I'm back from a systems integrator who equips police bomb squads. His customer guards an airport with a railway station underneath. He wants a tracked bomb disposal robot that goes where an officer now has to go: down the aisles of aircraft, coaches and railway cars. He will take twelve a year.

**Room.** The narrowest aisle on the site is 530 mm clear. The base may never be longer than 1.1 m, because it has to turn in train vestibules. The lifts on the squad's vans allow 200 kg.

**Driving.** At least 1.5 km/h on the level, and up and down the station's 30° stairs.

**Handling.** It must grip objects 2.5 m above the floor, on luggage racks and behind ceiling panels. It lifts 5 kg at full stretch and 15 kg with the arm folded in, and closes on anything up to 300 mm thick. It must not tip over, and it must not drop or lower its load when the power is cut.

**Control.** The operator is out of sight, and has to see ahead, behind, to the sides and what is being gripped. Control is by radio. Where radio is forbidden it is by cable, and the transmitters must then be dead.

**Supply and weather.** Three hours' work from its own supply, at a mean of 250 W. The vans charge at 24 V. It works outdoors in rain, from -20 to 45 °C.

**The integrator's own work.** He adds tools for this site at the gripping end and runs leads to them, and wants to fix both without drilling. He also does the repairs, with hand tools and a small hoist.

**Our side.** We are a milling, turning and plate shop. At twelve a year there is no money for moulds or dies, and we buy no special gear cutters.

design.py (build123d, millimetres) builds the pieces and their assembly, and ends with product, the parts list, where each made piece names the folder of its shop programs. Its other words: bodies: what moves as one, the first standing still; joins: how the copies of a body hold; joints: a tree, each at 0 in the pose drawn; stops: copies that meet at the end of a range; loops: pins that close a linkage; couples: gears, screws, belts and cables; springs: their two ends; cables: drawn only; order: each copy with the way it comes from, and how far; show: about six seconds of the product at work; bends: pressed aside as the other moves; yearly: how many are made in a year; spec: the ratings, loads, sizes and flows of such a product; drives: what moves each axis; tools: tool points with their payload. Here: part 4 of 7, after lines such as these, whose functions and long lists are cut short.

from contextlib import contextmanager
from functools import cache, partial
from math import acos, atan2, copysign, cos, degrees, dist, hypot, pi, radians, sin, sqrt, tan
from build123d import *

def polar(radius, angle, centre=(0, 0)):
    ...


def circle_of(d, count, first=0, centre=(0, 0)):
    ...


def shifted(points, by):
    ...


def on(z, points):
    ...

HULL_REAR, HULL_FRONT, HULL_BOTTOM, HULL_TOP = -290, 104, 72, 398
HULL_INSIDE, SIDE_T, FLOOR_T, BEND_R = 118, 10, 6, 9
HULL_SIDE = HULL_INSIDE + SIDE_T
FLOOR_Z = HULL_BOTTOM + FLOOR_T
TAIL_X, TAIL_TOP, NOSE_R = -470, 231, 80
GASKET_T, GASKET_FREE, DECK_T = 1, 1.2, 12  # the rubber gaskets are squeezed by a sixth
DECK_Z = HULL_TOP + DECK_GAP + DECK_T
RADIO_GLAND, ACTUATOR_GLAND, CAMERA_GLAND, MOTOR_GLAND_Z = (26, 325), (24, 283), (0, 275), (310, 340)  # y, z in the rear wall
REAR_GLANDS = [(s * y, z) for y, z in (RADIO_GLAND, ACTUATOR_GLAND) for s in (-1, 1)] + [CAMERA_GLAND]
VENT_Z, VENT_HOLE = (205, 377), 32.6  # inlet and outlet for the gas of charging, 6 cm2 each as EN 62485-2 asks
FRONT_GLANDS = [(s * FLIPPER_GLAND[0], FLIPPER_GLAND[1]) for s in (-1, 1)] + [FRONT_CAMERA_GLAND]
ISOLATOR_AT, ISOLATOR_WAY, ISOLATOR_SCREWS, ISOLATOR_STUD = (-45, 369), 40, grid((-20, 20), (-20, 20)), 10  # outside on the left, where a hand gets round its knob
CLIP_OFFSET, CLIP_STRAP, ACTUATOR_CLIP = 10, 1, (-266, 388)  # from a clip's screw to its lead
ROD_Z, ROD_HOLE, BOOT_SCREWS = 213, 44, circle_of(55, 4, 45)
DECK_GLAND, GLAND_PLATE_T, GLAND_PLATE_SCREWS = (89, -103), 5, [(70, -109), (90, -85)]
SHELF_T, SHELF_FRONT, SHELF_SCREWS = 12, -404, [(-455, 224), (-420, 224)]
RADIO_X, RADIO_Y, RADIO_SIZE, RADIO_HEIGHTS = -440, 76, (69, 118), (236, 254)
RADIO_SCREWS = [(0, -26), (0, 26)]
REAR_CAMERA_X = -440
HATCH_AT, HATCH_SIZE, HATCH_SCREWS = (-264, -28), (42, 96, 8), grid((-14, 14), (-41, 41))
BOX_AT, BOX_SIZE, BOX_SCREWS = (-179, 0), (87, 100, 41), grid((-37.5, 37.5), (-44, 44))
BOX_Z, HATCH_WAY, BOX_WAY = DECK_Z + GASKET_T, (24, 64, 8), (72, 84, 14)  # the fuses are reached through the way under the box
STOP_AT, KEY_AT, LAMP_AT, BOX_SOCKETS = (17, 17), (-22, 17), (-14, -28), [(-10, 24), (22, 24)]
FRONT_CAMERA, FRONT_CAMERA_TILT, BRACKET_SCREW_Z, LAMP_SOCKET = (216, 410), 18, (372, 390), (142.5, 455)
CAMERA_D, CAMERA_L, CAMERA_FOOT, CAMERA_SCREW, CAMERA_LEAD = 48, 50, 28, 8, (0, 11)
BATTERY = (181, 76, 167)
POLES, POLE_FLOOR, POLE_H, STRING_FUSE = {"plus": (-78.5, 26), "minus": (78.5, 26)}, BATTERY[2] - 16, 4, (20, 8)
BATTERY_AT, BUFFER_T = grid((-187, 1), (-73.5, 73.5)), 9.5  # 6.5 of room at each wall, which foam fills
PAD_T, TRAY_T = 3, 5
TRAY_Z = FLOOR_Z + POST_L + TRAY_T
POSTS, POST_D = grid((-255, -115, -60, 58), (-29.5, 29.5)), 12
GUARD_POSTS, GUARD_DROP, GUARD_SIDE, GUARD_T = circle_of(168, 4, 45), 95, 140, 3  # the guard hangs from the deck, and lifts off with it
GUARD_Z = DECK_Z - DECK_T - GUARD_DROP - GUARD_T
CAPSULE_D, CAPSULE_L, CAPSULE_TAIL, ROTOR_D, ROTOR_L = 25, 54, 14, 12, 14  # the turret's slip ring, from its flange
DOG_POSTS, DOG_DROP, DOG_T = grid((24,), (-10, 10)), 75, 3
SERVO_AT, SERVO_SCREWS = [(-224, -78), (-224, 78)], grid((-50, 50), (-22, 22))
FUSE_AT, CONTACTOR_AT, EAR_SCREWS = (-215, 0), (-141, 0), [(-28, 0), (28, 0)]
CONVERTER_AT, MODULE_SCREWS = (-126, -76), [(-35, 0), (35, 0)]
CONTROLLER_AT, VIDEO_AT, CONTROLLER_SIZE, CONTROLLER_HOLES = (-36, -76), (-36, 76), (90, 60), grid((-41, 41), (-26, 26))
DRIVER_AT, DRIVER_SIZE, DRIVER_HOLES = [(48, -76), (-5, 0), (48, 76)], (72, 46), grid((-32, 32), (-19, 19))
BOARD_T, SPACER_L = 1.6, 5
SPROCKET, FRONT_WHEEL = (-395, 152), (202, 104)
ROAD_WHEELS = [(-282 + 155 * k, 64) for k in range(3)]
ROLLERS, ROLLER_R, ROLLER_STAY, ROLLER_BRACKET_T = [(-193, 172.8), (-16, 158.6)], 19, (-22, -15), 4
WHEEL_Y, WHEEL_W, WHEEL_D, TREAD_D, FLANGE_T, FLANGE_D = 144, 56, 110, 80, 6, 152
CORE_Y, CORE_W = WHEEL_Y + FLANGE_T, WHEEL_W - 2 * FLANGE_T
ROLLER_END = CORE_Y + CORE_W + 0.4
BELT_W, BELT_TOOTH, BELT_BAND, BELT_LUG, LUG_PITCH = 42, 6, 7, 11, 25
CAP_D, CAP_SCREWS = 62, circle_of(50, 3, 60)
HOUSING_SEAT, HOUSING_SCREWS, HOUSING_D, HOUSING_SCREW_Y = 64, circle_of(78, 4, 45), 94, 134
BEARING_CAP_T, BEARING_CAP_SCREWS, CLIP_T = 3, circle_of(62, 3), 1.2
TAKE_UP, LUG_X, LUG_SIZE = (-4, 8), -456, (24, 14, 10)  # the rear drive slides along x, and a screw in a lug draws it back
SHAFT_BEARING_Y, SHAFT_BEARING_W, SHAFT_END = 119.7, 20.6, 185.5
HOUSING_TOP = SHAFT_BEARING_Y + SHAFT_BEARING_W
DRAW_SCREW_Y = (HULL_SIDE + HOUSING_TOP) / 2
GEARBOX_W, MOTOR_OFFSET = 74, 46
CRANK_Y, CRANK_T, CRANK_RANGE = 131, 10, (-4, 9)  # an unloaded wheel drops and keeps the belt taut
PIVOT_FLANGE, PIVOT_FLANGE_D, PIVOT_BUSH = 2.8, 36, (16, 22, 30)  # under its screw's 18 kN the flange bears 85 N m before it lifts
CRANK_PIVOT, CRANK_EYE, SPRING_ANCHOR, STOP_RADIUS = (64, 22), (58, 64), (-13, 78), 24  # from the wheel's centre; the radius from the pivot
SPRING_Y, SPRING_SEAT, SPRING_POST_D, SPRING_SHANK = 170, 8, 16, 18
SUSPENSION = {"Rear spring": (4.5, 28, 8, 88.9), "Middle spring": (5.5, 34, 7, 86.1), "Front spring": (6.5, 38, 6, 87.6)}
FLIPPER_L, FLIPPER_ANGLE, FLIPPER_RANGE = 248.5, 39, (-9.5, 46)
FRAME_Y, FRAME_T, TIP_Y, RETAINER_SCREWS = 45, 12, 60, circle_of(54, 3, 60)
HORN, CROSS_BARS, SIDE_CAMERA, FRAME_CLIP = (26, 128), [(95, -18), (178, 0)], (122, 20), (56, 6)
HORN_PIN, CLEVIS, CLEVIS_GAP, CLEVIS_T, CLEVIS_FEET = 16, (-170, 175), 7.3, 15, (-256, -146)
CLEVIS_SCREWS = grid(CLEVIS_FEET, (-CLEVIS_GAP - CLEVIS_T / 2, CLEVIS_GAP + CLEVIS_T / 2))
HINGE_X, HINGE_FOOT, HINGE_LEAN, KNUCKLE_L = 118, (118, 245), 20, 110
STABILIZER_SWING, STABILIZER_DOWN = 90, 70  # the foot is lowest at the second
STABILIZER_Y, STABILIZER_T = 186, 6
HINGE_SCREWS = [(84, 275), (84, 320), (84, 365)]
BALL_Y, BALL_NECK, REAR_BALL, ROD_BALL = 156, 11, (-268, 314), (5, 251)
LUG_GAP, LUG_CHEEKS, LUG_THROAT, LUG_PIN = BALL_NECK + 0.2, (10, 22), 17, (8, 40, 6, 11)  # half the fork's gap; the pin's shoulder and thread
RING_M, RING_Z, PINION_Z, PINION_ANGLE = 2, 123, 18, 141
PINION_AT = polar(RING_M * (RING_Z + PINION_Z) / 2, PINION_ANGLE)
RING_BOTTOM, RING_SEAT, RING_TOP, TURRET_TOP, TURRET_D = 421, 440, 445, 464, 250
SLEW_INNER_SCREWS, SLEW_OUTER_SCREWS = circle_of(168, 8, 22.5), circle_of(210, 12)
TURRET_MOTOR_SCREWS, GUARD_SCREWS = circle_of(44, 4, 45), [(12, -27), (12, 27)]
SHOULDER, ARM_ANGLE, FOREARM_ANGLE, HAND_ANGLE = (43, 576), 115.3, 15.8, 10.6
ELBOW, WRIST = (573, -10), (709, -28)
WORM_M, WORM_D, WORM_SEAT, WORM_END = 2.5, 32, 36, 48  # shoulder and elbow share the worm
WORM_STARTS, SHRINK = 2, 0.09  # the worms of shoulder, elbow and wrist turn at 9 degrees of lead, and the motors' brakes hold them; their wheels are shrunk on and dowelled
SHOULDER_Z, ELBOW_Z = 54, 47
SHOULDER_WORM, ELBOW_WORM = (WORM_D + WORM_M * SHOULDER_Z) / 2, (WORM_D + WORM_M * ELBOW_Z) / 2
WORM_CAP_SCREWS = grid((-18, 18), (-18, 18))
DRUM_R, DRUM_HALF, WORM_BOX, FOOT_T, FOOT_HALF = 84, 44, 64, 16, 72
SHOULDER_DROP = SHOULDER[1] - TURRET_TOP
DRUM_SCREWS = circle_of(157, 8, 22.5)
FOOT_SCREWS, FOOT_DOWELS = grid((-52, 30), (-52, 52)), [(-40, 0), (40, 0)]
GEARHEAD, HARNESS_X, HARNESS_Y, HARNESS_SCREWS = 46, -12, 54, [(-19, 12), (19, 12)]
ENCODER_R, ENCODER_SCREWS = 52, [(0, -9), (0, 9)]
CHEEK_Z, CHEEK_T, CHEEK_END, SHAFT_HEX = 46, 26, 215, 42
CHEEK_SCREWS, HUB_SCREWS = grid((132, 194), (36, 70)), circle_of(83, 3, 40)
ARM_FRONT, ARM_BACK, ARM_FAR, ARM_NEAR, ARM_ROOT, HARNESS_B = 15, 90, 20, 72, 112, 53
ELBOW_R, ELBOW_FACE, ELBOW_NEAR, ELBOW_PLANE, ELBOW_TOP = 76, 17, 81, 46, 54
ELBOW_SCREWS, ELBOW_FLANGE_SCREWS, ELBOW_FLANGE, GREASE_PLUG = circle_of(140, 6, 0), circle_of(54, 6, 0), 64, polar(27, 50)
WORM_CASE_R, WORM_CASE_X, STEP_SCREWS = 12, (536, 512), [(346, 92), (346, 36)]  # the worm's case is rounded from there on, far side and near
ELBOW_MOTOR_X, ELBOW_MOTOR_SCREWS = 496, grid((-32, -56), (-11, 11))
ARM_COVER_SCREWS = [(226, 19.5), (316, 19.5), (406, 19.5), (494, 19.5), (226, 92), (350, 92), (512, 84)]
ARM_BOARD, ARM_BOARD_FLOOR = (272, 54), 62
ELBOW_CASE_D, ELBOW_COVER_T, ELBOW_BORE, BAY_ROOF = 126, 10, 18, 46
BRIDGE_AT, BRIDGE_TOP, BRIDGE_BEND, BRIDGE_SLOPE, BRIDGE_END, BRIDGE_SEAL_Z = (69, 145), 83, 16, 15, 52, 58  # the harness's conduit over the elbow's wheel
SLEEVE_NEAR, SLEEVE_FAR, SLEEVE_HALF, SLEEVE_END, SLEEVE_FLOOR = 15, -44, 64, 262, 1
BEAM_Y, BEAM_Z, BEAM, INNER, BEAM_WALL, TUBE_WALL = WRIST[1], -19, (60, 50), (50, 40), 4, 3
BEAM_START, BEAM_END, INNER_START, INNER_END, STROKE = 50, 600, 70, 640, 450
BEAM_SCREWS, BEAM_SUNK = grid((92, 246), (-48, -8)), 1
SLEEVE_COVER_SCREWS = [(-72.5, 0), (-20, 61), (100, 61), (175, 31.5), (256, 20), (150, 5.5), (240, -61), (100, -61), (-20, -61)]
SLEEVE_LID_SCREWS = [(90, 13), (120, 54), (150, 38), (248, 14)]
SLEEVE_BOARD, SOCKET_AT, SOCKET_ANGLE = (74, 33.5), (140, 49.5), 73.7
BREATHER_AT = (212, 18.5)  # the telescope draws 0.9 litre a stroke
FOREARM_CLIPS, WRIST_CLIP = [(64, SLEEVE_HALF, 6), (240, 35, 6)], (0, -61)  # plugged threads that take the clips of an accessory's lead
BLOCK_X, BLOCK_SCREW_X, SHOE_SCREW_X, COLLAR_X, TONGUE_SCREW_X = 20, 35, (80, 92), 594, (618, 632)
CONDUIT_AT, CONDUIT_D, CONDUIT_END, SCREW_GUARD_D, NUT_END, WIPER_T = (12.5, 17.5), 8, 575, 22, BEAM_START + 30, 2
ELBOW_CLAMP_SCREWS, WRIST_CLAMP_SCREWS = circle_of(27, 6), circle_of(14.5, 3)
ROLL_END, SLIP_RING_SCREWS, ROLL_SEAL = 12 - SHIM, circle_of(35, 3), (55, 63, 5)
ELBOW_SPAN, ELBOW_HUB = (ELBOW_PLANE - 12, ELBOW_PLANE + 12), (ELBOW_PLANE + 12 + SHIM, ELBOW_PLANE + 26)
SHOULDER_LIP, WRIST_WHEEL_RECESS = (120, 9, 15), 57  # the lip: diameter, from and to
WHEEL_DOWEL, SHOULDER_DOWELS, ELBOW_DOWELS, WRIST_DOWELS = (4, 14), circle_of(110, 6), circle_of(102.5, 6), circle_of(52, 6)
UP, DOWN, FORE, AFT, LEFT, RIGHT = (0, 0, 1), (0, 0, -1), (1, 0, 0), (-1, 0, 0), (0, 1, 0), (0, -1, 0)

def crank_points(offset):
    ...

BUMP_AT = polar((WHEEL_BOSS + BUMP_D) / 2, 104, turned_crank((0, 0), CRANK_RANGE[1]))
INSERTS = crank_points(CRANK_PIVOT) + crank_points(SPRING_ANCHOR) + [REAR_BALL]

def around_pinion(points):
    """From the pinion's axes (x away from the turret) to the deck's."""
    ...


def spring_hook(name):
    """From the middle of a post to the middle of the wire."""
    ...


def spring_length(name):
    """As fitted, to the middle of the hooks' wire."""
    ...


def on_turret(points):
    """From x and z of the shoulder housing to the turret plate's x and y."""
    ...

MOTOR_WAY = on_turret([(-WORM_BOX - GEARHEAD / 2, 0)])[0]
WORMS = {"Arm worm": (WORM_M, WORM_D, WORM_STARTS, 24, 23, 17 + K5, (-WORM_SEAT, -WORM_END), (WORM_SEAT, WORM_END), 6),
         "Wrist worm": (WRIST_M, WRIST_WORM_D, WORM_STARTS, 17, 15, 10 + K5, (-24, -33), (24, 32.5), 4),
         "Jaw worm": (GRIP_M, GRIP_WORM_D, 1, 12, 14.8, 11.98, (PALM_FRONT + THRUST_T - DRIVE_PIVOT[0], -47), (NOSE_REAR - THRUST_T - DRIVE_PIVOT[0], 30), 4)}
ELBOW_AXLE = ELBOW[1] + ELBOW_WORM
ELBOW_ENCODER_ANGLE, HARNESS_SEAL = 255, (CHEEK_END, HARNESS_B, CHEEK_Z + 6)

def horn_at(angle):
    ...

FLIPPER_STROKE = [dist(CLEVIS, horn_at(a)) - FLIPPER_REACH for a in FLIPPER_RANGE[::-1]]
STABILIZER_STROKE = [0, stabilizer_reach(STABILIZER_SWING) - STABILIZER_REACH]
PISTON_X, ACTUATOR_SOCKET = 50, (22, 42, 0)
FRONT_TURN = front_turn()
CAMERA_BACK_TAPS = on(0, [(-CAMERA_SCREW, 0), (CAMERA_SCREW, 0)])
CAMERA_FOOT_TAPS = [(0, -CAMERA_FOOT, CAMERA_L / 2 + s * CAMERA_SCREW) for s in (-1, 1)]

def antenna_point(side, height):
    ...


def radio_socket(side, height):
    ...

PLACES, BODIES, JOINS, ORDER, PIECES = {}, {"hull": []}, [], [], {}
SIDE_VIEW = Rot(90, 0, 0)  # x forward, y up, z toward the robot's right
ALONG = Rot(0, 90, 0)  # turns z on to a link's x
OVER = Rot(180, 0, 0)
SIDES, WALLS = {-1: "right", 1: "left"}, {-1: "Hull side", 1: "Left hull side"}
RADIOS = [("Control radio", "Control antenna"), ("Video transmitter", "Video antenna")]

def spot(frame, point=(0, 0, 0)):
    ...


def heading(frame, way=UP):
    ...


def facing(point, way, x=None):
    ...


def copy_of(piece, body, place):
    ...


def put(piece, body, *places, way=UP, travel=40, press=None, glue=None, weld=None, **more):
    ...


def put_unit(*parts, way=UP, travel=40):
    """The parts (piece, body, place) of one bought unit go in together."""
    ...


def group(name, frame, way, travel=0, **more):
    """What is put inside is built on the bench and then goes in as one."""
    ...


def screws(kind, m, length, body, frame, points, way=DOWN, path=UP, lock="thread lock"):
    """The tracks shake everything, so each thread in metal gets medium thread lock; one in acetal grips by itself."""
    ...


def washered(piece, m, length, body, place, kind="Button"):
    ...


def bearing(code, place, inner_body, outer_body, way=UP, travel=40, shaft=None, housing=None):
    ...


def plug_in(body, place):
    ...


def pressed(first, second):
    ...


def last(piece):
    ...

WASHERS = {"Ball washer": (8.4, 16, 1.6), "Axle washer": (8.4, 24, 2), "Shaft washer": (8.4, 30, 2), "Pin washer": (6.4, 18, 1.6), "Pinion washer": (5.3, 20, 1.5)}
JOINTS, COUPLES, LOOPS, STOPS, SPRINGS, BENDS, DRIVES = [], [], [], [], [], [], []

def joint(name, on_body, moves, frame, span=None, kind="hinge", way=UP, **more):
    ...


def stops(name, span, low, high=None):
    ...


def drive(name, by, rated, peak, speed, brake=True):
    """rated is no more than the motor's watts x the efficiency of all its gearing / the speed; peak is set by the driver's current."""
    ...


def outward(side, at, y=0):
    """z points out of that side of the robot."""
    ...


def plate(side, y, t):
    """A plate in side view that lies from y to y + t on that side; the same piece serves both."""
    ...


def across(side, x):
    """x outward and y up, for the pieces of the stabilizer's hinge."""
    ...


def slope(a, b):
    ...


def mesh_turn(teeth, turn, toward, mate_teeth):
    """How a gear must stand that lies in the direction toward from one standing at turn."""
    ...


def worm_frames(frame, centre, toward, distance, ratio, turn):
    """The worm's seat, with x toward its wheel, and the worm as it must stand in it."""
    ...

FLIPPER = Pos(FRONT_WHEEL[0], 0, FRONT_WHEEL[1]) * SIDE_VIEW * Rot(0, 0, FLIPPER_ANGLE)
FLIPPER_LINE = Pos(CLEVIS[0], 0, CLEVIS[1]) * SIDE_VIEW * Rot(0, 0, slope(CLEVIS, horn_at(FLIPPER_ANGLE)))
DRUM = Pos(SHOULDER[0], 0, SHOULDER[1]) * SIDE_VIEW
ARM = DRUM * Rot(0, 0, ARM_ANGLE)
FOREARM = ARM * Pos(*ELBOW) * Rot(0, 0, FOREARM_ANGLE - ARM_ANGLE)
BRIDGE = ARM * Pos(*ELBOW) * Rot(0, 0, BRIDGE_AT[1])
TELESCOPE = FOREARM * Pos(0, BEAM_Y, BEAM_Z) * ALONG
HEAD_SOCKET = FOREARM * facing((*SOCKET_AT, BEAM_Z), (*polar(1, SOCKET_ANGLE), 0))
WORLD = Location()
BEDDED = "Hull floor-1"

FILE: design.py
def build_hull():
    floor = put("Hull floor", "hull", Pos(0, 0, HULL_BOTTOM))
    for side in SIDES:
        wall = put(WALLS[side], "hull", plate(side, HULL_INSIDE, SIDE_T), way=(0, 0, -side), weld=floor)  # TIG, all round, the rear wall from inside; the front bores are then bored in line, and the inserts' threads cut
        put("Tension lug", "hull", facing((LUG_X, side * HULL_SIDE, SPROCKET[1]), AFT, (0, 0, side)), way=LEFT, weld=wall)
    for side in SIDES:
        wall = last(WALLS[side])
        put("Thread insert, thread lock", "hull", *[outward(side, at, HULL_INSIDE) for at in INSERTS], travel=12)
        put("Dowel 10x22", "hull", *[outward(side, at, HULL_INSIDE) for at in crank_points(polar(STOP_RADIUS, 90, CRANK_PIVOT))], press=wall)
        for at in crank_points(BUMP_AT):
            pin = put("Dowel 16x24", "hull", outward(side, at, HULL_INSIDE), press=wall)
            put("Bump buffer", "hull", outward(side, at, HULL_SIDE), travel=16, press=pin)
        put_clip(5, "hull", facing((ACTUATOR_CLIP[0], side * HULL_SIDE, ACTUATOR_CLIP[1] - CLIP_OFFSET), (0, side, 0), (-side, 0, 0)))
        bracket = across(side, HINGE_X)
        put("Hinge bracket", "hull", bracket, way=(0, 0, side), glue=BEDDED)
        screws("Cap", 8, 45, "hull", WORLD, [(2 * HINGE_X - HULL_FRONT, side * y, z) for y, z in HINGE_SCREWS], AFT)
        put("Lock nut M8", "hull", *[facing((HULL_FRONT - FLOOR_T, side * y, z), AFT) for y, z in HINGE_SCREWS], travel=15)
    put("Cable gland", "hull", *[facing((HULL_REAR, y, z), AFT) for y, z in REAR_GLANDS], travel=12)
    put("Cable gland", "hull", *[facing((HULL_FRONT, y, z), FORE) for y, z in FRONT_GLANDS], travel=12)
    put("Motor gland", "hull", *[facing((HULL_REAR, 0, z), AFT) for z in MOTOR_GLAND_Z], travel=12)
    put_vent(VENT_Z[0])
    put("Camera bracket", "hull", SIDE_VIEW, way=FORE, glue=BEDDED)
    screws("Button", 6, 16, "hull", WORLD, [(HULL_FRONT - FLOOR_T, 0, z) for z in BRACKET_SCREW_Z], FORE)
    front = Pos(FRONT_CAMERA[0], 0, FRONT_CAMERA[1]) * SIDE_VIEW * Rot(0, 0, -FRONT_CAMERA_TILT) * ALONG * Pos(0, 0, -CAMERA_L / 2)
    put_camera("Drive camera", "hull", front, LEFT)
    screws("Cap", 4, 16, "hull", front * Pos(0, -8), CAMERA_FOOT_TAPS, LEFT)
    plug_in("hull", facing((LAMP_SOCKET[0], -10, LAMP_SOCKET[1]), RIGHT))  # the lamp's lead comes out of the deck, and is unplugged here before that is lifted


def put_clip(d, body, place):
    put(f"Lead clip {d}", body, place, travel=10)
    screws("Button", 4, 10, body, place, [(0, 0, 2 * CLIP_STRAP)])


def put_vent(z):
    put("Vent", "hull", facing((HULL_REAR, 0, z), AFT, RIGHT), travel=15)
    put("Vent nut", "hull", facing((HULL_REAR + FLOOR_T, 0, z), FORE, LEFT), travel=10)


def put_camera(piece, body, place, way):
    put_unit((piece, body, place), ("Camera window", body, place * Pos(0, 0, CAMERA_L - 5)), way=way, travel=60)


def bearing_housing(place, body):
    housing = put("Bearing housing", "hull", place * Pos(0, 0, HULL_INSIDE))
    inner, _ = bearing("3205", place * Pos(0, 0, SHAFT_BEARING_Y), body, "hull", housing=housing)
    put("Bearing cap", "hull", place * Pos(0, 0, HOUSING_TOP))
    screws("Countersunk", 3, 10, "hull", place, on(HOUSING_TOP + BEARING_CAP_T, BEARING_CAP_SCREWS))
    return inner


def shaft_key(body, place, y):
    put("Key 8x7x28", body, place * Pos(8.5, 0, y), way=FORE, travel=10)


def build_track_drive(side):
    name, axle = SIDES[side], outward(side, SPROCKET)
    body, box = f"{name} sprocket", Pos(SPROCKET[0], side * (HULL_INSIDE - GEARBOX_W / 2), SPROCKET[1]) * SIDE_VIEW
    case, motor, output = put_unit(("Track gearbox", "hull", box), ("Track motor", "hull", box * facing((MOTOR_OFFSET, 88, 0), LEFT, FORE)), ("Track gearbox output", body, box), way=LEFT, travel=320)
    with group(f"{name} drive end", axle, UP, 90):
        inner = bearing_housing(axle, body)
        shaft = put("Drive shaft", body, axle, travel=100, press=inner)
        JOINS.append([put("Circlip 25", body, axle * Pos(0, 0, SHAFT_BEARING_Y - CLIP_T), way=DOWN, travel=75), shaft, "snap"])
        shaft_key(body, axle, 72)
        shaft_key(body, axle, CORE_Y + 4)
    screws("Cap", 6, 30, "hull", axle, on(HOUSING_SCREW_Y, HOUSING_SCREWS))
    screws("Cap", 6, 35, "hull", WORLD, [(LUG_X - LUG_SIZE[2], side * DRAW_SCREW_Y, SPROCKET[1])], FORE)  # tensions the belt; then the four are tightened
    put("Sprocket", body, axle * Pos(0, 0, CORE_Y))
    washered("Shaft washer", 8, 16, body, axle * Pos(0, 0, CORE_Y + CORE_W - 8))
    put("Cover plug", body, axle * Pos(0, 0, CORE_Y + CORE_W), press=last("Sprocket"))
    joint(f"{name} track", "hull", body, axle * Pos(0, 0, SHAFT_BEARING_Y + 10), way=(0, 0, side))
    drive(f"{name} track", (case, output), 33, 80, 450)  # 350 W x 0.75; unloaded it runs 8% faster, at 2 km/h. A stair of 35 degrees asks 40 for some seconds
    return last("Sprocket")


def flange(body, place):
    put("Wheel flange", body, place)
    screws("Button", 4, 12, body, place, on(2.5, CAP_SCREWS))


def hub_cap(body, place, length):
    put("Hub cap", body, place)
    screws("Countersunk", 4, length, body, place, on(3.5, CAP_SCREWS))


def build_front_wheel(side):
    name, axle = SIDES[side], outward(side, FRONT_WHEEL)
    body, inside = f"{name} front wheel", TIP_Y + FLANGE_T
    with group(f"{name} front bearing", axle, UP, 30):
        inner = bearing_housing(axle, body)
    screws("Cap", 6, 16, "hull", axle, on(HOUSING_SCREW_Y, HOUSING_SCREWS))
    axle *= Rot(0, 0, -side * FRONT_TURN)
    with group(f"{name} flipper pulley", axle, [(0, 0, -72), (*polar(200, side * FRONT_TURN), 0)]):
        shaft = put("Front shaft", body, axle, press=inner)
        shaft_key(body, axle, inside + 12)
        pulley = put("Sprocket", body, axle * Pos(0, 0, inside + CORE_W) * OVER, way=DOWN, travel=130)
        flange(body, axle * Pos(0, 0, inside) * OVER)
        put("Shaft spacer", body, axle * Pos(0, 0, inside + CORE_W), travel=80)
        put("Wheel flange", body, axle * Pos(0, 0, inside + CORE_W), travel=80)
        screws("Button", 4, 12, body, axle, on(inside + CORE_W + 2.5, CAP_SCREWS))
    put("Shaft spacer", body, axle * Pos(0, 0, HOUSING_TOP), travel=50)
    shaft_key(body, axle, CORE_Y + 4)
    with group(f"{name} front sprocket", axle, UP, 50):
        wheel = put("Sprocket", body, axle * Pos(0, 0, CORE_Y))
        flange(body, axle * Pos(0, 0, CORE_Y) * OVER)
    washered("Shaft washer", 8, 16, body, axle * Pos(0, 0, CORE_Y + CORE_W - 8))
    put("Wheel flange", body, axle * Pos(0, 0, CORE_Y + CORE_W))
    hub_cap(body, axle * Pos(0, 0, CORE_Y + CORE_W + 2.5), 16)
    joint(body, "hull", body, axle * Pos(0, 0, SHAFT_BEARING_Y + 10), way=(0, 0, side))
    return shaft, pulley, wheel


def build_wheel(body, carrier, place, side):
    """A twin-flanged wheel on the axle that was put last."""
    axle = last("Wheel axle")
    _, outer = bearing("6004", place, carrier, body, travel=50, shaft=axle)
    wheel = put("Road wheel", body, place, travel=50, press=outer)
    put("Wheel spacer", carrier, place * Pos(0, 0, 12), travel=50)
    bearing("6004", place * Pos(0, 0, 32), carrier, body, shaft=axle, housing=wheel)
    washered("Axle washer", 8, 16, carrier, place * Pos(0, 0, 44))
    hub_cap(body, place * Pos(0, 0, 51), 10)
    joint(body, carrier, body, place * Pos(0, 0, 22), way=(0, 0, side))
    return wheel


def pin_with_washers(piece, body, place, half, washer, m):
    put(piece, body, place, travel=2 * half + 2)
    for turn in (Location(), OVER):
        washered(washer, m, 2 * m, body, place * turn * Pos(0, 0, half))


def put_belt(piece, body, place):
    ORDER.append({"put": [copy_of(piece, body, place)], "in_place": "wound"})  # endless, and levered over the flanges

def build_flippers(shafts):
    rod, lift = FLIPPER_LINE, polar(330, 90 - slope(CLEVIS, horn_at(FLIPPER_ANGLE)))
    boot = facing((HULL_FRONT - FLOOR_T, 0, ROD_Z), FORE, LEFT)
    *unit, bellows, _ = put_unit(("Flipper actuator", "flipper actuator", rod), ("Flipper actuator rod", "flipper rod", rod), ("Rod boot", "hull", boot), ("Rod boot ring", "hull", boot), way=[(-70, 0, 0), (*lift, 0)])
    screws("Button", 3, 12, "hull", boot, on(FLOOR_T, BOOT_SCREWS))
    BENDS.append([bellows, unit[1]])
    for side in SIDES:
        put("Actuator clevis", "hull", plate(side, CLEVIS_GAP, CLEVIS_T), way=[(0, 0, -20 * side), (0, 340, 0)], glue=BEDDED)
    screws("Button", 8, 20, "hull", WORLD, on(HULL_BOTTOM, CLEVIS_SCREWS), UP)
    pin_with_washers("Clevis pin", "hull", rod, CLEVIS_GAP + CLEVIS_T, "Pin washer", 6)
    for side, shaft in zip(SIDES, shafts):
        out = FLIPPER * (OVER if side > 0 else Location())
        with group(f"{SIDES[side]} flipper frame", FLIPPER, [(0, 0, 14 * side), (0, -20, 0), (260, 0, 0)]):
            frame = put("Flipper frame", "flippers", FLIPPER * Pos(0, 0, FRAME_Y if side < 0 else -FRAME_Y - FRAME_T))
            inner, _ = bearing("6004", out * Pos(0, 0, FRAME_Y), f"{SIDES[side]} front wheel", "flippers", housing=frame)
            retainer = out * Pos(0, 0, FRAME_Y - 3)
            put("Frame retainer", "flippers", retainer, way=DOWN)
            screws("Button", 4, 12, "flippers", retainer, on(0, RETAINER_SCREWS), UP)
            put_clip(4, "flippers", FLIPPER * Pos(*FRAME_CLIP) * (Rot(0, 180, 0) if side < 0 else Location()) * Pos(0, 0, -FRAME_Y))
            eye = FLIPPER * Pos(*SIDE_CAMERA) * (Rot(0, 180, 0) if side > 0 else Location()) * Pos(0, 0, FRAME_Y + FRAME_T)
            put_camera("Side camera", "flippers", eye, UP)
            screws("Cap", 4, 20, "flippers", eye * Pos(0, 0, -FRAME_T), CAMERA_BACK_TAPS, UP)
            put("Wheel axle", "flippers", out * Pos(FLIPPER_L, 0, TIP_Y))
            washered("Axle washer", 8, 16, "flippers", out * Pos(FLIPPER_L, 0, FRAME_Y) * OVER)
            build_wheel(f"{SIDES[side]} tip wheel", "flippers", out * Pos(FLIPPER_L, 0, TIP_Y), side)
        pressed(inner, shaft)
        put_belt("Flipper track", "flippers", FLIPPER * Pos(0, 0, TIP_Y + 7 if side < 0 else -TIP_Y - 7 - BELT_W))  # over the frame's free end, with the tip axle slid in
    put("Cross bar", "flippers", *[FLIPPER * Pos(*at) for at in CROSS_BARS], way=RIGHT, travel=60)
    for side in SIDES:
        screws("Button", 8, 25, "flippers", FLIPPER, on(side * (FRAME_Y + FRAME_T), CROSS_BARS), (0, 0, -side))
    put("Eye spacer", "flippers", *[FLIPPER * Pos(*HORN, z) for z in (7.2, -FRAME_Y)], way=FORE)
    pin_with_washers("Horn pin", "flippers", FLIPPER * Pos(*HORN), FRAME_Y + FRAME_T, "Axle washer", 8)
    joint("flippers", "hull", "flippers", FLIPPER * Pos(0, 0, FRAME_Y + 6), [a - FLIPPER_ANGLE for a in FLIPPER_RANGE])
    joint("flipper actuator", "hull", "flipper actuator", rod)
    joint("flipper rod", "flipper actuator", "flipper rod", rod * Pos(240, 0), FLIPPER_STROKE, "slide", FORE)
    LOOPS.append({"between": ["flipper rod", "flippers"], "at": spot(FLIPPER, HORN), "axis": heading(FLIPPER)})
    stops("flipper rod", FLIPPER_STROKE, unit)
    drive("flipper rod", unit, 3000, 3600, 12)  # 100 W x 0.36; to carry the nose with the arm stretched and loaded asks 1,800


def actuator_line(side):
    return Pos(REAR_BALL[0], side * BALL_Y, REAR_BALL[1]) * SIDE_VIEW * Rot(0, 0, slope(REAR_BALL, ROD_BALL))


def build_stabilizer(side):
    name = SIDES[side]
    body, case, piston = f"{name} stabilizer", f"{name} actuator", f"{name} rod"
    rear, line, axis = outward(side, REAR_BALL), actuator_line(side), (0, side * sin(radians(HINGE_LEAN)), cos(radians(HINGE_LEAN)))
    ball, hinge = facing((ROD_BALL[0], side * BALL_Y, ROD_BALL[1]), axis), facing((HINGE_X, side * HINGE_FOOT[0], HINGE_FOOT[1]), axis, FORE)
    put("Ball post", "hull", rear * Pos(0, 0, HULL_SIDE))
    with group(body, across(side, 0), (*polar(1, -HINGE_LEAN), 0), 120):
        web = put(f"{name.capitalize()} stabilizer", body, Pos(0, side * STABILIZER_Y) * SIDE_VIEW)
        put("Stabilizer knuckle", body, across(side, HINGE_X), way=AFT, weld=web)
        put("Stabilizer doubler", body, plate(side, STABILIZER_Y - STABILIZER_T, STABILIZER_T), way=(0, 0, side), weld=[web, last("Stabilizer knuckle")])
        put("Actuator lug", body, across(side, ROD_BALL[0]), way=AFT, weld=web)
        unit = put_unit(("Stabilizer actuator", case, line), ("Stabilizer actuator shell", case, line), ("Stabilizer actuator rod", piston, line * Rot(-90 - side * HINGE_LEAN, 0, 0)),
                        ("Rod end ball", "hull", rear * Pos(0, 0, BALL_Y)), ("Rod end ball", body, ball), way=[heading(Rot(0, 0, -slope(REAR_BALL, ROD_BALL)), (-40, 0, 0)), (0, 0, 80 * side)])
        put("Shoulder screw, thread lock", body, ball * Pos(0, 0, -LUG_GAP - LUG_CHEEKS[0] - 0.2) * OVER, travel=55)
        plug_in(case, line * facing(ACTUATOR_SOCKET, AFT))
    put("Hinge pin", "hull", hinge, travel=145)
    washered("Ball washer", 8, 50, "hull", rear * Pos(0, 0, BALL_Y + BALL_NECK), "Cap")
    joint(body, "hull", body, hinge * Pos(0, 0, KNUCKLE_L / 2), (0, STABILIZER_SWING), way=(0, 0, -side))
    joint(case, "hull", case, line, kind="ball", way=FORE)
    joint(piston, case, piston, line * Pos(220, 0), STABILIZER_STROKE, "slide", FORE)
    LOOPS.append({"between": [piston, body], "at": spot(ball), "type": "ball"})
    stops(piston, STABILIZER_STROKE, (unit[0], unit[2]))
    drive(piston, (unit[0], unit[2]), 2000, 2400, 11)  # 60 W x 0.37


def build_suspension(side):
    name, wheels = SIDES[side], []
    for k, (wheel, kind) in enumerate(zip(ROAD_WHEELS, SUSPENSION)):
        body, (pivot, eye, anchor) = f"{name} crank {k + 1}", shifted([CRANK_PIVOT, CRANK_EYE, SPRING_ANCHOR], wheel)
        put("Crank pivot", "hull", outward(side, pivot, HULL_SIDE))
        with group(body, outward(side, wheel), UP, 50):
            crank = put("Bell crank", body, plate(side, CRANK_Y, CRANK_T) * Pos(*wheel))
            put("Crank bush", body, outward(side, pivot, HULL_SIDE + PIVOT_FLANGE + 0.1), press=crank)
            put("Wheel axle", body, outward(side, wheel, WHEEL_Y), press=crank)
        washered("Axle washer", 8, 45, "hull", outward(side, pivot, HULL_SIDE + PIVOT_FLANGE + PIVOT_BUSH[2] + 0.3), "Cap")
        wheels.append((f"{name} road wheel {k + 1}", build_wheel(f"{name} road wheel {k + 1}", body, outward(side, wheel, WHEEL_Y), side)))
        along = polar(1, slope(anchor, eye))
        coil = facing((anchor[0], side * SPRING_Y, anchor[1]), (along[0], 0, along[1]), (-along[1], 0, along[0])) * Pos(0, 0, -spring_hook(kind))
        put("Hull spring post", "hull", outward(side, anchor, HULL_SIDE), travel=70)
        put("Crank spring post", body, outward(side, eye, CRANK_Y + CRANK_T), travel=70)
        spring = put(kind, "hull", coil, way=[(0, 45 * side * heading(coil, LEFT)[1], 0)])  # stretched with a hook while the wheel hangs
        for owner, at, away, length in (("hull", anchor, -1, 60), (body, eye, 1, 45)):
            top = facing((at[0], side * (SPRING_Y + SPRING_SEAT / 2), at[1]), (0, side, 0), (away * along[0], 0, away * along[1]))
            put("Axle washer", owner, top, way=[(6, 0, 0), (0, 0, 30)])
            screws("Cap", 8, length, owner, top, [(0, 0, WASHERS["Axle washer"][2])])
        SPRINGS.append({"copy": spring, "from": ["hull", spot(coil)], "to": [body, spot(coil, (0, 0, spring_length(kind)))]})
        joint(body, "hull", body, outward(side, pivot, CRANK_Y + 6), CRANK_RANGE, way=(0, 0, side))
        stops(body, CRANK_RANGE, *[(crank, f"{piece}-{k + 1 + 3 * (side > 0)}") for piece in ("Dowel 10x22", "Bump buffer")])
    for k, at in enumerate(ROLLERS):
        body = f"{name} roller {k + 1}"
        put("Roller axle", "hull", outward(side, at, HULL_SIDE), travel=70)
        put("Return roller", body, outward(side, at, CORE_Y), travel=50)
        put("Roller stay", "hull", outward(side, *shifted([at], ROLLER_STAY), HULL_SIDE), travel=70)
        put("Roller bracket", "hull", plate(side, ROLLER_END, ROLLER_BRACKET_T) * Pos(*at), way=(0, 0, -side), travel=10)
        for kind, m, (x, z) in (("Button", 8, at), ("Cap", 6, *shifted([at], ROLLER_STAY))):
            screws(kind, m, 80, "hull", WORLD, [(x, side * (ROLLER_END + ROLLER_BRACKET_T), z)], (0, -side, 0))
        joint(body, "hull", body, outward(side, at, CORE_Y + 20), way=(0, 0, side))
    return wheels


def build_belts(side, sprocket, pulley, front, wheels):
    name = SIDES[side]
    put_belt("Main track", "hull", plate(side, CORE_Y + 1, BELT_W))  # with the drive slid forward and the road wheels pushed up, it has 22 of slack
    main, short = (f"{piece}-{1 + (side > 0)}" for piece in ("Main track", "Flipper track"))
    for body, wheel in [(f"{name} front wheel", front)] + wheels:
        COUPLES.append({"follows": body, "drive": f"{name} track", "between": [wheel, sprocket], "belt": main})
    COUPLES.append({"follows": f"{name} tip wheel", "drive": f"{name} front wheel", "between": [f"Road wheel-{1 + (side > 0)}", pulley], "belt": short})


def put_board(piece, body, place, holes, length):
    put("Board spacer", body, *[place * Pos(*at) for at in holes], travel=10)
    put(piece, body, place * Pos(0, 0, SPACER_L), travel=60)
    screws("Cap", 3, length, body, place, on(SPACER_L + BOARD_T, holes))


def standing(x, y):
    """A battery's posts lie toward the middle of the hull, so the left string runs the other way."""
    return Pos(x, y, FLOOR_Z) * Rot(0, 0, 180 * (y > 0))


def string_of(side):
    """The tops of a string's posts: its plus, the minus and the plus that its link joins, and its minus."""
    pair = [at for at in BATTERY_AT if at[1] * side > 0][::-side]
    return [spot(standing(*at), (*POLES[pole], POLE_FLOOR + POLE_H)) for at in pair for pole in ("plus", "minus")]


def build_electrics():
    put("Tray post", "hull", *[Pos(*at, FLOOR_Z) for at in POSTS], travel=330, glue=BEDDED)
    screws("Countersunk", 5, 16, "hull", WORLD, on(HULL_BOTTOM, POSTS), UP)
    for x, y in BATTERY_AT:
        end, side = (HULL_REAR + FLOOR_T, FORE) if x < -100 else (HULL_FRONT - FLOOR_T, AFT), 1 if y > 0 else -1
        put("Battery buffer", "hull", facing((end[0], y, 160), end[1], LEFT), travel=20, glue="Hull floor-1")
        put("Battery buffer", "hull", facing((x, side * HULL_INSIDE, 205), (0, -side, 0), UP), travel=20, glue=last(WALLS[side]))
    for x, y in BATTERY_AT[2:]:
        put("Battery", "hull", standing(x, y), way=[(copysign(20, y), 0, 0), (0, 0, 330)])
    for x, y in BATTERY_AT[:2]:
        put("Battery", "hull", standing(x, y), travel=330)
        between = (BATTERY_AT[0][0] + BATTERY_AT[2][0] - BUFFER_T) / 2
        put("Battery buffer", "hull", facing((between, y, FLOOR_Z + 55), FORE, LEFT), way=LEFT, travel=330, glue="Hull floor-1")  # a dab at its foot; the batteries hold it
    for plus, *others in map(string_of, SIDES):
        put("String fuse", "hull", Pos(*plus), travel=20)
        screws("Button", 5, 16, "hull", Pos(*plus), [(0, 0, STRING_FUSE[1])], lock="nylon patch")
        screws("Button", 5, 10, "hull", WORLD, others, lock="nylon patch")
    tray = Pos(0, 0, TRAY_Z)
    with group("tray", WORLD, UP, 170):
        sheet = put("Electronics tray", "hull", tray * Pos(0, 0, -TRAY_T))
        put("Battery pad", "hull", *[Pos(*at, FLOOR_Z + BATTERY[2] - 1) for at in BATTERY_AT], way=DOWN, glue=sheet)
        for piece, at, holes in [("Track servo drive", at, SERVO_SCREWS) for at in SERVO_AT] + [("Contactor", CONTACTOR_AT, EAR_SCREWS), ("Fuse holder", FUSE_AT, EAR_SCREWS), ("Converter", CONVERTER_AT, MODULE_SCREWS)]:
            put(piece, "hull", tray * Pos(*at), travel=60)
            screws("Button", 4, 8, "hull", tray * Pos(*at), on(3, holes))
        put_board("Controller board", "hull", tray * Pos(*CONTROLLER_AT), CONTROLLER_HOLES, 10)
        put_board("Video board", "hull", tray * Pos(*VIDEO_AT), CONTROLLER_HOLES, 10)
        for at in DRIVER_AT:
            put_board("Driver board", "hull", tray * Pos(*at), DRIVER_HOLES, 10)
    screws("Button", 5, 14, "hull", tray, on(0, POSTS))
    put_vent(VENT_Z[1])
    wall = outward(1, ISOLATOR_AT, HULL_SIDE)
    put("Battery isolator", "hull", wall, travel=20, glue=last(WALLS[1]))  # bedded in sealant
    screws("Button", 5, 16, "hull", wall, on(6, ISOLATOR_SCREWS))


def build_slip_ring():
    """All that feeds the arm passes the turret's axis here, so no lead winds up."""
    roof, guard = RING_TOP - 4, Pos(0, 0, GUARD_Z)
    dog = Pos(0, 0, roof - DOG_DROP - DOG_T)
    put("Dog spacer", "turret", *[Pos(*at, roof) * OVER for at in DOG_POSTS], travel=15)
    fork = put("Slip ring dog", "turret", dog, way=DOWN)
    screws("Button", 5, 12, "turret", dog, on(0, DOG_POSTS), UP)
    bush = put("Grommet 13", "turret", dog * Pos(0, 0, DOG_T), travel=8, press=fork)
    put("Guard spacer", "hull", *[Pos(*at, DECK_Z - DECK_T) * OVER for at in GUARD_POSTS], travel=15)
    with group("slip ring", WORLD, DOWN, 70):
        put("Cable guard", "hull", guard)
        _, rotor = put_unit(("Turret slip ring", "hull", guard), ("Turret slip ring rotor", "turret", guard * Pos(0, 0, CAPSULE_L - ROTOR_L)), way=DOWN, travel=75)
        screws("Button", 3, 6, "hull", guard, on(-3, SLIP_RING_SCREWS), UP)
    screws("Button", 5, 12, "hull", guard, on(0, GUARD_POSTS), UP)
    pressed(rotor, bush)


def build_deck():
    deck, under = Pos(0, 0, DECK_Z), Pos(*PINION_AT, DECK_Z - DECK_T)
    pinion = Pos(*PINION_AT, RING_BOTTOM) * Rot(0, 0, mesh_turn(RING_Z, 0, PINION_ANGLE, PINION_Z))
    put("Deck", "hull", deck * Pos(0, 0, -DECK_T))
    put("Gland plate", "hull", deck, glue="Deck-1")  # bedded in sealant
    screws("Countersunk", 4, 16, "hull", deck, on(GLAND_PLATE_T, GLAND_PLATE_SCREWS))
    put("Cable gland", "hull", deck * Pos(*DECK_GLAND, GLAND_PLATE_T), travel=12)
    motor = put_unit(("Turret gearmotor", "hull", under * Rot(0, 0, PINION_ANGLE)), ("Turret gearmotor shaft", "turret pinion", pinion * Pos(0, 0, DECK_Z - DECK_T - RING_BOTTOM)), way=DOWN, travel=50)
    screws("Countersunk", 4, 20, "hull", deck, on(0, around_pinion(TURRET_MOTOR_SCREWS)))
    put("Turret pinion", "turret pinion", pinion)
    washered("Pinion washer", 5, 10, "turret pinion", pinion * Pos(0, 0, 23))
    put_unit(("Slewing bearing inner ring", "hull", WORLD), ("Slewing bearing outer ring", "turret", WORLD))
    screws("Cap", 6, 30, "hull", WORLD, on(DECK_Z + 18, SLEW_INNER_SCREWS))
    put("Ring gear", "turret", WORLD, way=[(0, 0, 40)])
    put("Turret plate", "turret", WORLD)
    screws("Cap", 6, 30, "turret", WORLD, on(TURRET_TOP - 7, SLEW_OUTER_SCREWS))
    put("Dowel 6x16", "turret", *[Pos(*at, TURRET_TOP - 12) for at in on_turret(FOOT_DOWELS)], press="Turret plate-1")
    put("Motor seal", "turret", Pos(*MOTOR_WAY, TURRET_TOP - 4), press="Turret plate-1")
    build_slip_ring()
    guard = deck * Pos(*PINION_AT) * Rot(0, 0, PINION_ANGLE)
    put("Pinion guard", "hull", guard, travel=50)
    screws("Countersunk", 4, 50, "hull", guard, on(40, GUARD_SCREWS))
    hatch, box = Pos(*HATCH_AT, BOX_Z), Pos(*BOX_AT, BOX_Z)
    put("Hatch gasket", "hull", deck * Pos(*HATCH_AT))
    put("Service hatch", "hull", hatch)
    screws("Countersunk", 4, 16, "hull", hatch, on(HATCH_SIZE[2], HATCH_SCREWS))
    put("Box gasket", "hull", deck * Pos(*BOX_AT))
    with group("switch box", WORLD, UP, 50):
        put("Switch box", "hull", box)
        for side in SIDES:
            place = box * facing((STOP_AT[0], side * BOX_SIZE[1] / 2, STOP_AT[1]), (0, side, 0))
            put_unit(("Stop button", "hull", place), ("Stop button knob", "hull", place), travel=30)
        put("Key switch", "hull", box * facing((KEY_AT[0], -BOX_SIZE[1] / 2, KEY_AT[1]), RIGHT, UP), travel=30)
        put("Pilot lamp", "hull", box * Pos(*LAMP_AT, BOX_SIZE[2]), travel=15)
        for piece, (y, z) in zip(("Charging socket", "Panel socket"), BOX_SOCKETS):  # the second takes the control cable, where radio is forbidden
            put(piece, "hull", box * facing((-BOX_SIZE[0] / 2, y, z), AFT), travel=10)
    screws("Countersunk", 4, 50, "hull", box, on(BOX_SIZE[2], BOX_SCREWS))
    joint("turret", "hull", "turret", Pos(0, 0, DECK_Z + 13), (-200, 200))
    joint("turret pinion", "hull", "turret pinion", under * Pos(0, 0, 3))
    COUPLES.append({"follows": "turret pinion", "drive": "turret", "ratio": -RING_Z / PINION_Z, "between": ["Turret pinion-1", "Ring gear-1"]})
    drive("turret", motor, 150, 200, 15)  # 60 W x 0.67; the stretched, loaded arm asks 62 on a slope of 10 degrees


def build_radios():
    shelf = Pos(0, 0, TAIL_TOP - SHELF_T)
    with group("radios", WORLD, [(-90, 0, 0)]):
        put("Radio shelf", "hull", shelf)
        rear = facing((REAR_CAMERA_X + CAMERA_L / 2, 0, TAIL_TOP - SHELF_T - CAMERA_FOOT), AFT, LEFT)
        put_camera("Drive camera", "hull", rear, LEFT)
        screws("Cap", 4, 20, "hull", rear * Pos(0, -SHELF_T), CAMERA_FOOT_TAPS, LEFT)
        for side, (piece, whip), height in zip(SIDES, RADIOS, RADIO_HEIGHTS):
            place = Pos(RADIO_X, side * RADIO_Y, TAIL_TOP)
            put_unit((piece, "hull", place), (whip, "hull", place * Pos(*antenna_point(side, height))))
            screws("Button", 6, 20, "hull", place, on(-SHELF_T, RADIO_SCREWS), UP)
    for side in SIDES:
        screws("Button", 6, 20, "hull", WORLD, [(x, side * HULL_SIDE, z) for x, z in SHELF_SCREWS], (0, -side, 0))
    for side, height in zip(SIDES, RADIO_HEIGHTS):
        plug_in("hull", Pos(RADIO_X, side * RADIO_Y, TAIL_TOP) * facing(radio_socket(side, height), FORE))


def put_encoder_head(body, place):
    put("Encoder head", body, place, travel=70)
    screws("Countersunk", 3, 10, body, place, on(6, shifted(ENCODER_SCREWS, (ENCODER_R, 0))))


def screwed_in(piece, place):
    """A worm winds itself in past its wheel."""
    return {"travel": 110, "lead": round(pi * WORMS[piece][0] * WORMS[piece][2], 4), "at": spot(place)}


def put_worm(piece, body, place):
    return put(piece, body, place, **screwed_in(piece, place))


def worm_stage(name, on_body, worm_place, worm_copy, wheel, ratio):
    joint(f"{name} worm", on_body, f"{name} worm", worm_place)
    COUPLES.append({"follows": f"{name} worm", "drive": name, "ratio": ratio, "between": [worm_copy, wheel]})


def build_shoulder():
    seat, turned = worm_frames(DRUM, (0, 0, 0), -90, SHOULDER_WORM, SHOULDER_Z / WORM_STARTS, ARM_ANGLE)
    with group("shoulder", WORLD, UP, 160):
        housing = put("Shoulder housing", "turret", DRUM)
        cone, _ = bearing("32010", DRUM * Pos(0, 0, -16) * OVER, "lower arm", "turret", DOWN, 80, housing=housing)
        put_encoder_head("turret", DRUM * Pos(0, 0, -22) * Rot(0, 0, 225))
        with group("shoulder shaft", DRUM, UP, 110):
            shaft = put("Shoulder shaft", "lower arm", ARM, press=cone)
            wheel = put("Shoulder wheel", "lower arm", ARM, way=DOWN, travel=80, press=shaft)
            put("Dowel 4x14", "lower arm", *[ARM * Pos(*at, SHOULDER_LIP[2] - WHEEL_DOWEL[1]) for at in SHOULDER_DOWELS], travel=16, press=shaft, glue=wheel)
            put("Encoder ring", "lower arm", ARM * Pos(0, 0, -15), way=DOWN, travel=50, glue=wheel)
        _, cup = bearing("32010", DRUM * Pos(0, 0, 16), "lower arm", "turret", travel=50, shaft=shaft)
        put("Shim ring 70x80", "turret", DRUM * Pos(0, 0, 36))
        cover = put("Shoulder cover", "turret", DRUM, travel=50, press=cup, glue=housing)
        screws("Countersunk", 4, 16, "turret", DRUM, on(DRUM_HALF, DRUM_SCREWS))
        for turn, bore in ((Location(), cover), (OVER, housing)):
            put("Shaft seal", "turret", DRUM * turn * Pos(0, 0, DRUM_HALF - 7), press=bore)
        screw_copy = put_worm("Arm worm", "shoulder worm", turned)
        for turn in (Location(), OVER):
            bearing("7203", seat * turn * Pos(0, 0, WORM_SEAT), "shoulder worm", "turret", shaft=screw_copy, housing=housing)
        put("Shim ring 28x40", "turret", seat * Pos(0, 0, WORM_END))
        put("Shoulder worm cap", "turret", seat * Pos(0, 0, WORM_BOX), glue=housing)
        screws("Countersunk", 4, 14, "turret", seat, on(WORM_BOX + 6, WORM_CAP_SCREWS))
        motor = put_unit(("Shoulder gearmotor", "turret", seat * Pos(0, 0, -WORM_BOX)), ("Shoulder gearmotor shaft", "shoulder worm", turned * Pos(0, 0, -WORM_BOX)), way=DOWN)
        screws("Cap", 4, 55, "turret", seat, on(-WORM_BOX - GEARHEAD, WORM_CAP_SCREWS), UP)
        for turn, piece in ((Location(), "Blanking plug"), (Rot(0, 180, 0), "Cable gland")):
            place = DRUM * Pos(HARNESS_X, FOOT_T - SHOULDER_DROP) * turn * Pos(0, 0, DRUM_HALF)
            put("Harness cover", "turret", place, glue=housing)
            screws("Cap", 4, 12, "turret", place, [(x, 5, z) for x, z in HARNESS_SCREWS], RIGHT, path=[(0, 0, 45)])
            put(piece, "turret", place * Pos(0, 16, 24), travel=12)
    for side in SIDES:
        screws("Cap", 8, 35, "turret", WORLD, on(TURRET_TOP + FOOT_T, [q for q in on_turret(FOOT_SCREWS) if q[1] * side > 0]), path=[(0, 0, 37), (0, 90 * side, 0)])
    joint("shoulder", "turret", "lower arm", DRUM, (-48 - ARM_ANGLE, 172 - ARM_ANGLE))
    worm_stage("shoulder", "turret", turned, screw_copy, wheel, -SHOULDER_Z / WORM_STARTS)
    drive("shoulder", motor, 430, 580, 8)  # 150 W x 0.75 x 0.55 of the worm, at a friction of 0.12; weight and payload ask 370, speeding up 35

def build_lower_arm():
    drum = ARM * Pos(*ELBOW)
    seat, turned = worm_frames(ARM, (*ELBOW, ELBOW_PLANE), 90, ELBOW_WORM, ELBOW_Z / WORM_STARTS, FOREARM_ANGLE - ARM_ANGLE)
    put("Left cheek", "lower arm", ARM, way=DOWN)
    put("Fork block", "lower arm", ARM, way=FORE, travel=110)
    screws("Cap", 8, 30, "lower arm", ARM, on(-CHEEK_Z - 12, CHEEK_SCREWS), UP)
    with group("elbow", ARM, UP, 80):
        arm = put("Lower arm", "lower arm", ARM)
        _, lower = bearing("7203", seat * Pos(0, 0, -WORM_END), "elbow worm", "lower arm", travel=130, housing=arm)
        lower_inner = last("Bearing 7203 inner ring")
        put_encoder_head("lower arm", drum * Pos(0, 0, 25) * Rot(0, 0, ELBOW_ENCODER_ANGLE))
        put("Face seal", "lower arm", drum * Pos(0, 0, SLEEVE_NEAR - 1), way=DOWN, press=arm)  # squeezed by a sixth
        # Cups and cones are pressed one by one, so that no force goes through the rollers; for each cone the shaft's flange stands on the anvil.
        far, near = drum * Pos(0, 0, ELBOW_FACE), drum * Pos(0, 0, ELBOW_SPAN[1]) * OVER
        for place in (far, near):
            put("Bearing 32008 outer ring", "lower arm", place, way=DOWN, travel=50, press=arm)
        with group("elbow shaft", FOREARM, DOWN, 70):
            shaft = put("Elbow shaft", "forearm", FOREARM)
            put("Bearing 32008 inner ring", "forearm", far, travel=60, press=shaft)
        put("Bearing 32008 inner ring", "forearm", near, way=DOWN, travel=50, press=shaft)
        put("Conduit seal", "forearm", FOREARM * Pos(0, 0, BRIDGE_SEAL_Z), travel=20, press=shaft)
        put("Shim ring 40x50", "forearm", FOREARM * Pos(0, 0, ELBOW_SPAN[1]))
        with group("elbow wheel", ARM, UP, 60):
            hub = put("Elbow hub", "forearm", FOREARM)
            wheel = put("Elbow wheel", "forearm", FOREARM, way=DOWN, press=hub)
            put("Dowel 4x14", "forearm", *[FOREARM * Pos(*at, ELBOW_SPAN[1] + 6 - WHEEL_DOWEL[1]) for at in ELBOW_DOWELS], travel=16, press=hub, glue=wheel)
            put("Encoder ring", "forearm", FOREARM * Pos(0, 0, ELBOW_PLANE - 14), way=DOWN, glue=wheel)
        put("Elbow clamp ring", "forearm", FOREARM * Pos(0, 0, ELBOW_HUB[1]))
        screws("Button", 4, 12, "forearm", FOREARM, on(ELBOW_HUB[1] + 3, ELBOW_CLAMP_SCREWS))
        put("Elbow conduit", "lower arm", BRIDGE, travel=45, glue=arm)
        screw_copy = put_worm("Arm worm", "elbow worm", turned)
        pressed(lower_inner, screw_copy)
        bearing("7203", seat * Pos(0, 0, WORM_SEAT), "elbow worm", "lower arm", shaft=screw_copy, housing=arm)
        put("Shim ring 28x40", "lower arm", seat * Pos(0, 0, WORM_END))
        put("Elbow worm cap", "lower arm", seat * Pos(0, 0, ELBOW_TOP), glue=arm)
        screws("Countersunk", 4, 14, "lower arm", seat, on(ELBOW_TOP + 6, WORM_CAP_SCREWS))
        face = Pos(0, 0, ELBOW_MOTOR_X - ELBOW[0])
        motor = put_unit(("Elbow gearmotor", "lower arm", seat * face), ("Elbow gearmotor shaft", "elbow worm", turned * face), way=[(0, 0, -33), (0, 60, 0)])
        screws("Countersunk", 4, 10, "lower arm", ARM, on(ARM_NEAR, shifted(ELBOW_MOTOR_SCREWS, (ELBOW_MOTOR_X, ELBOW_AXLE))))
        put_board("Driver board", "lower arm", ARM * Pos(*ARM_BOARD, ARM_BOARD_FLOOR) * OVER, DRIVER_HOLES, 12)
        put("Harness seal", "lower arm", ARM * facing(HARNESS_SEAL, FORE), way=DOWN, travel=10, press=arm)
        put("Lower arm cover", "lower arm", ARM * Pos(0, 0, ARM_FAR - 3), way=DOWN, glue=arm)
        screws("Countersunk", 3, 8, "lower arm", ARM, on(ARM_FAR - 3, ARM_COVER_SCREWS), UP)
        put("Elbow cover", "lower arm", drum * Pos(0, 0, ELBOW_NEAR), glue=arm)
        screws("Countersunk", 4, 20, "lower arm", drum, on(ELBOW_NEAR + ELBOW_COVER_T, ELBOW_SCREWS))
        screws("Button", 4, 6, "lower arm", drum, on(ELBOW_NEAR + ELBOW_COVER_T, [GREASE_PLUG]))
        screws("Button", 4, 6, "lower arm", ARM, on(ARM_NEAR, STEP_SCREWS))  # they plug the threads that take the clip of an accessory's lead
    put("Right cheek", "lower arm", ARM)
    screws("Cap", 8, 55, "lower arm", ARM, on(CHEEK_Z + 12, CHEEK_SCREWS))
    for piece, turn in (("Hub cover", Location()), ("Hub gland cover", OVER)):
        place = ARM * Rot(0, 0, slope((0, 0), HUB_SCREWS[0])) * turn * Pos(0, 0, CHEEK_Z + CHEEK_T)
        put(piece, "lower arm", place)
        screws("Countersunk", 4, 12, "lower arm", place, on(5, circle_of(83, 3)))
    put("Cable gland", "lower arm", place * Pos(0, 0, 5), travel=12)
    bend = FOREARM_ANGLE - ARM_ANGLE
    joint("elbow", "lower arm", "forearm", drum * Pos(0, 0, 38), (-145 - bend, 75 - bend))
    worm_stage("elbow", "lower arm", turned, screw_copy, wheel, ELBOW_Z / WORM_STARTS)
    drive("elbow", motor, 300, 380, 10)  # 150 W x 0.7 x 0.55 of the worm; 15 kg with the telescope in ask 260, speeding up 17


def build_forearm():
    sleeve = put("Forearm sleeve", "forearm", FOREARM, way=DOWN, glue="Elbow shaft-1")  # retaining compound fills the hexagon's play
    screws("Countersunk", 6, 14, "forearm", FOREARM, on(SLEEVE_FLOOR, ELBOW_FLANGE_SCREWS), UP)
    screws("Button", 4, 6, "forearm", FOREARM, FOREARM_CLIPS, RIGHT)
    with group("telescope", FOREARM, DOWN, 70):
        spindle, nut_copy = put_unit(("Lead screw", "lead screw", TELESCOPE), ("Lead nut", "slide", TELESCOPE))
        shoe = put("Slide shoe", "slide", TELESCOPE, travel=500)
        screws("Cap", 4, 16, "slide", TELESCOPE, on(BEAM_START + 5, [(0, -18), (0, 18)]), UP, lock=None)
        put("Screw guard", "slide", TELESCOPE, travel=480, press=shoe)
        block = put("Thrust block", "forearm", TELESCOPE, way=DOWN)
        put("Cord conduit", "forearm", TELESCOPE * Pos(*CONDUIT_AT), travel=560, glue=block)
        bearing("3200", TELESCOPE * Pos(0, 0, 33), "lead screw", "forearm", DOWN, shaft=spindle, housing=block)
        put("Thin nut M10, thread lock", "lead screw", TELESCOPE * Pos(0, 0, 28), way=DOWN)
        motor = put_unit(("Telescope gearmotor", "forearm", TELESCOPE * Pos(0, 0, BLOCK_X)), ("Telescope gearmotor shaft", "lead screw", TELESCOPE * Pos(0, 0, BLOCK_X)), way=DOWN)
        screws("Cap", 4, 12, "forearm", TELESCOPE, on(BLOCK_X - 5, [(0, -23), (0, 23)]), UP)
        put("Inner tube", "slide", TELESCOPE, travel=520)
        for s in (-1, 1):
            screws("Countersunk", 3, 10, "slide", TELESCOPE, [(-5, s * INNER[0] / 2, z) for z in SHOE_SCREW_X], (0, -s, 0), lock=None)
        beam = put("Outer tube", "forearm", TELESCOPE, travel=600)
        put("Tube wiper", "forearm", TELESCOPE * Pos(0, 0, BEAM_END), travel=50)
        put("Guide collar", "forearm", TELESCOPE, travel=60)
        for s in (-1, 1):
            screws("Countersunk", 3, 8, "forearm", TELESCOPE, [(s * (BEAM[1] / 2 + 4), y, COLLAR_X) for y in (-14, 14)], (-s, 0, 0))
    screws("Countersunk", 4, 12, "forearm", FOREARM, on(SLEEVE_NEAR - BEAM_SUNK, BEAM_SCREWS))
    screws("Countersunk", 5, 16, "forearm", FOREARM, [(BLOCK_SCREW_X, -SLEEVE_HALF, BEAM_Z + z) for z in (-10, 10)], LEFT)
    JOINS.append([beam, sleeve, "glue"])  # sealant, all round where it leaves the sleeve
    put_board("Junction board", "forearm", FOREARM * Pos(*SLEEVE_BOARD, SLEEVE_FLOOR) * OVER, DRIVER_HOLES, 12)
    plug_in("forearm", HEAD_SOCKET)
    put("Sleeve cover", "forearm", FOREARM * Pos(0, 0, SLEEVE_FAR - 4), way=DOWN, glue=sleeve)
    screws("Countersunk", 3, 10, "forearm", FOREARM, on(SLEEVE_FAR - 4, SLEEVE_COVER_SCREWS), UP)
    put("Breather", "forearm", FOREARM * Pos(*BREATHER_AT, SLEEVE_FAR - 4) * OVER, travel=10)
    put("Sleeve lid", "forearm", FOREARM * Pos(0, 0, SLEEVE_NEAR - 4), glue=sleeve)
    screws("Button", 3, 8, "forearm", FOREARM, on(SLEEVE_NEAR - 2, SLEEVE_LID_SCREWS))
    joint("telescope", "forearm", "slide", TELESCOPE * Pos(0, 0, BEAM_END), (0, STROKE), "slide")
    joint("lead screw", "forearm", "lead screw", TELESCOPE * Pos(0, 0, 40))
    COUPLES.append({"follows": "lead screw", "drive": "telescope", "ratio": -90, "between": [spindle, nut_copy], "unit": True})
    stops("telescope", (0, STROKE), (shoe, block), (nut_copy, spindle))
    drive("telescope", motor, 600, 900, 40, False)  # 60 W x 0.87 x 0.46 of the screw, which is sure to lock itself only at rest; drawn out and loaded, the guides rub with 490
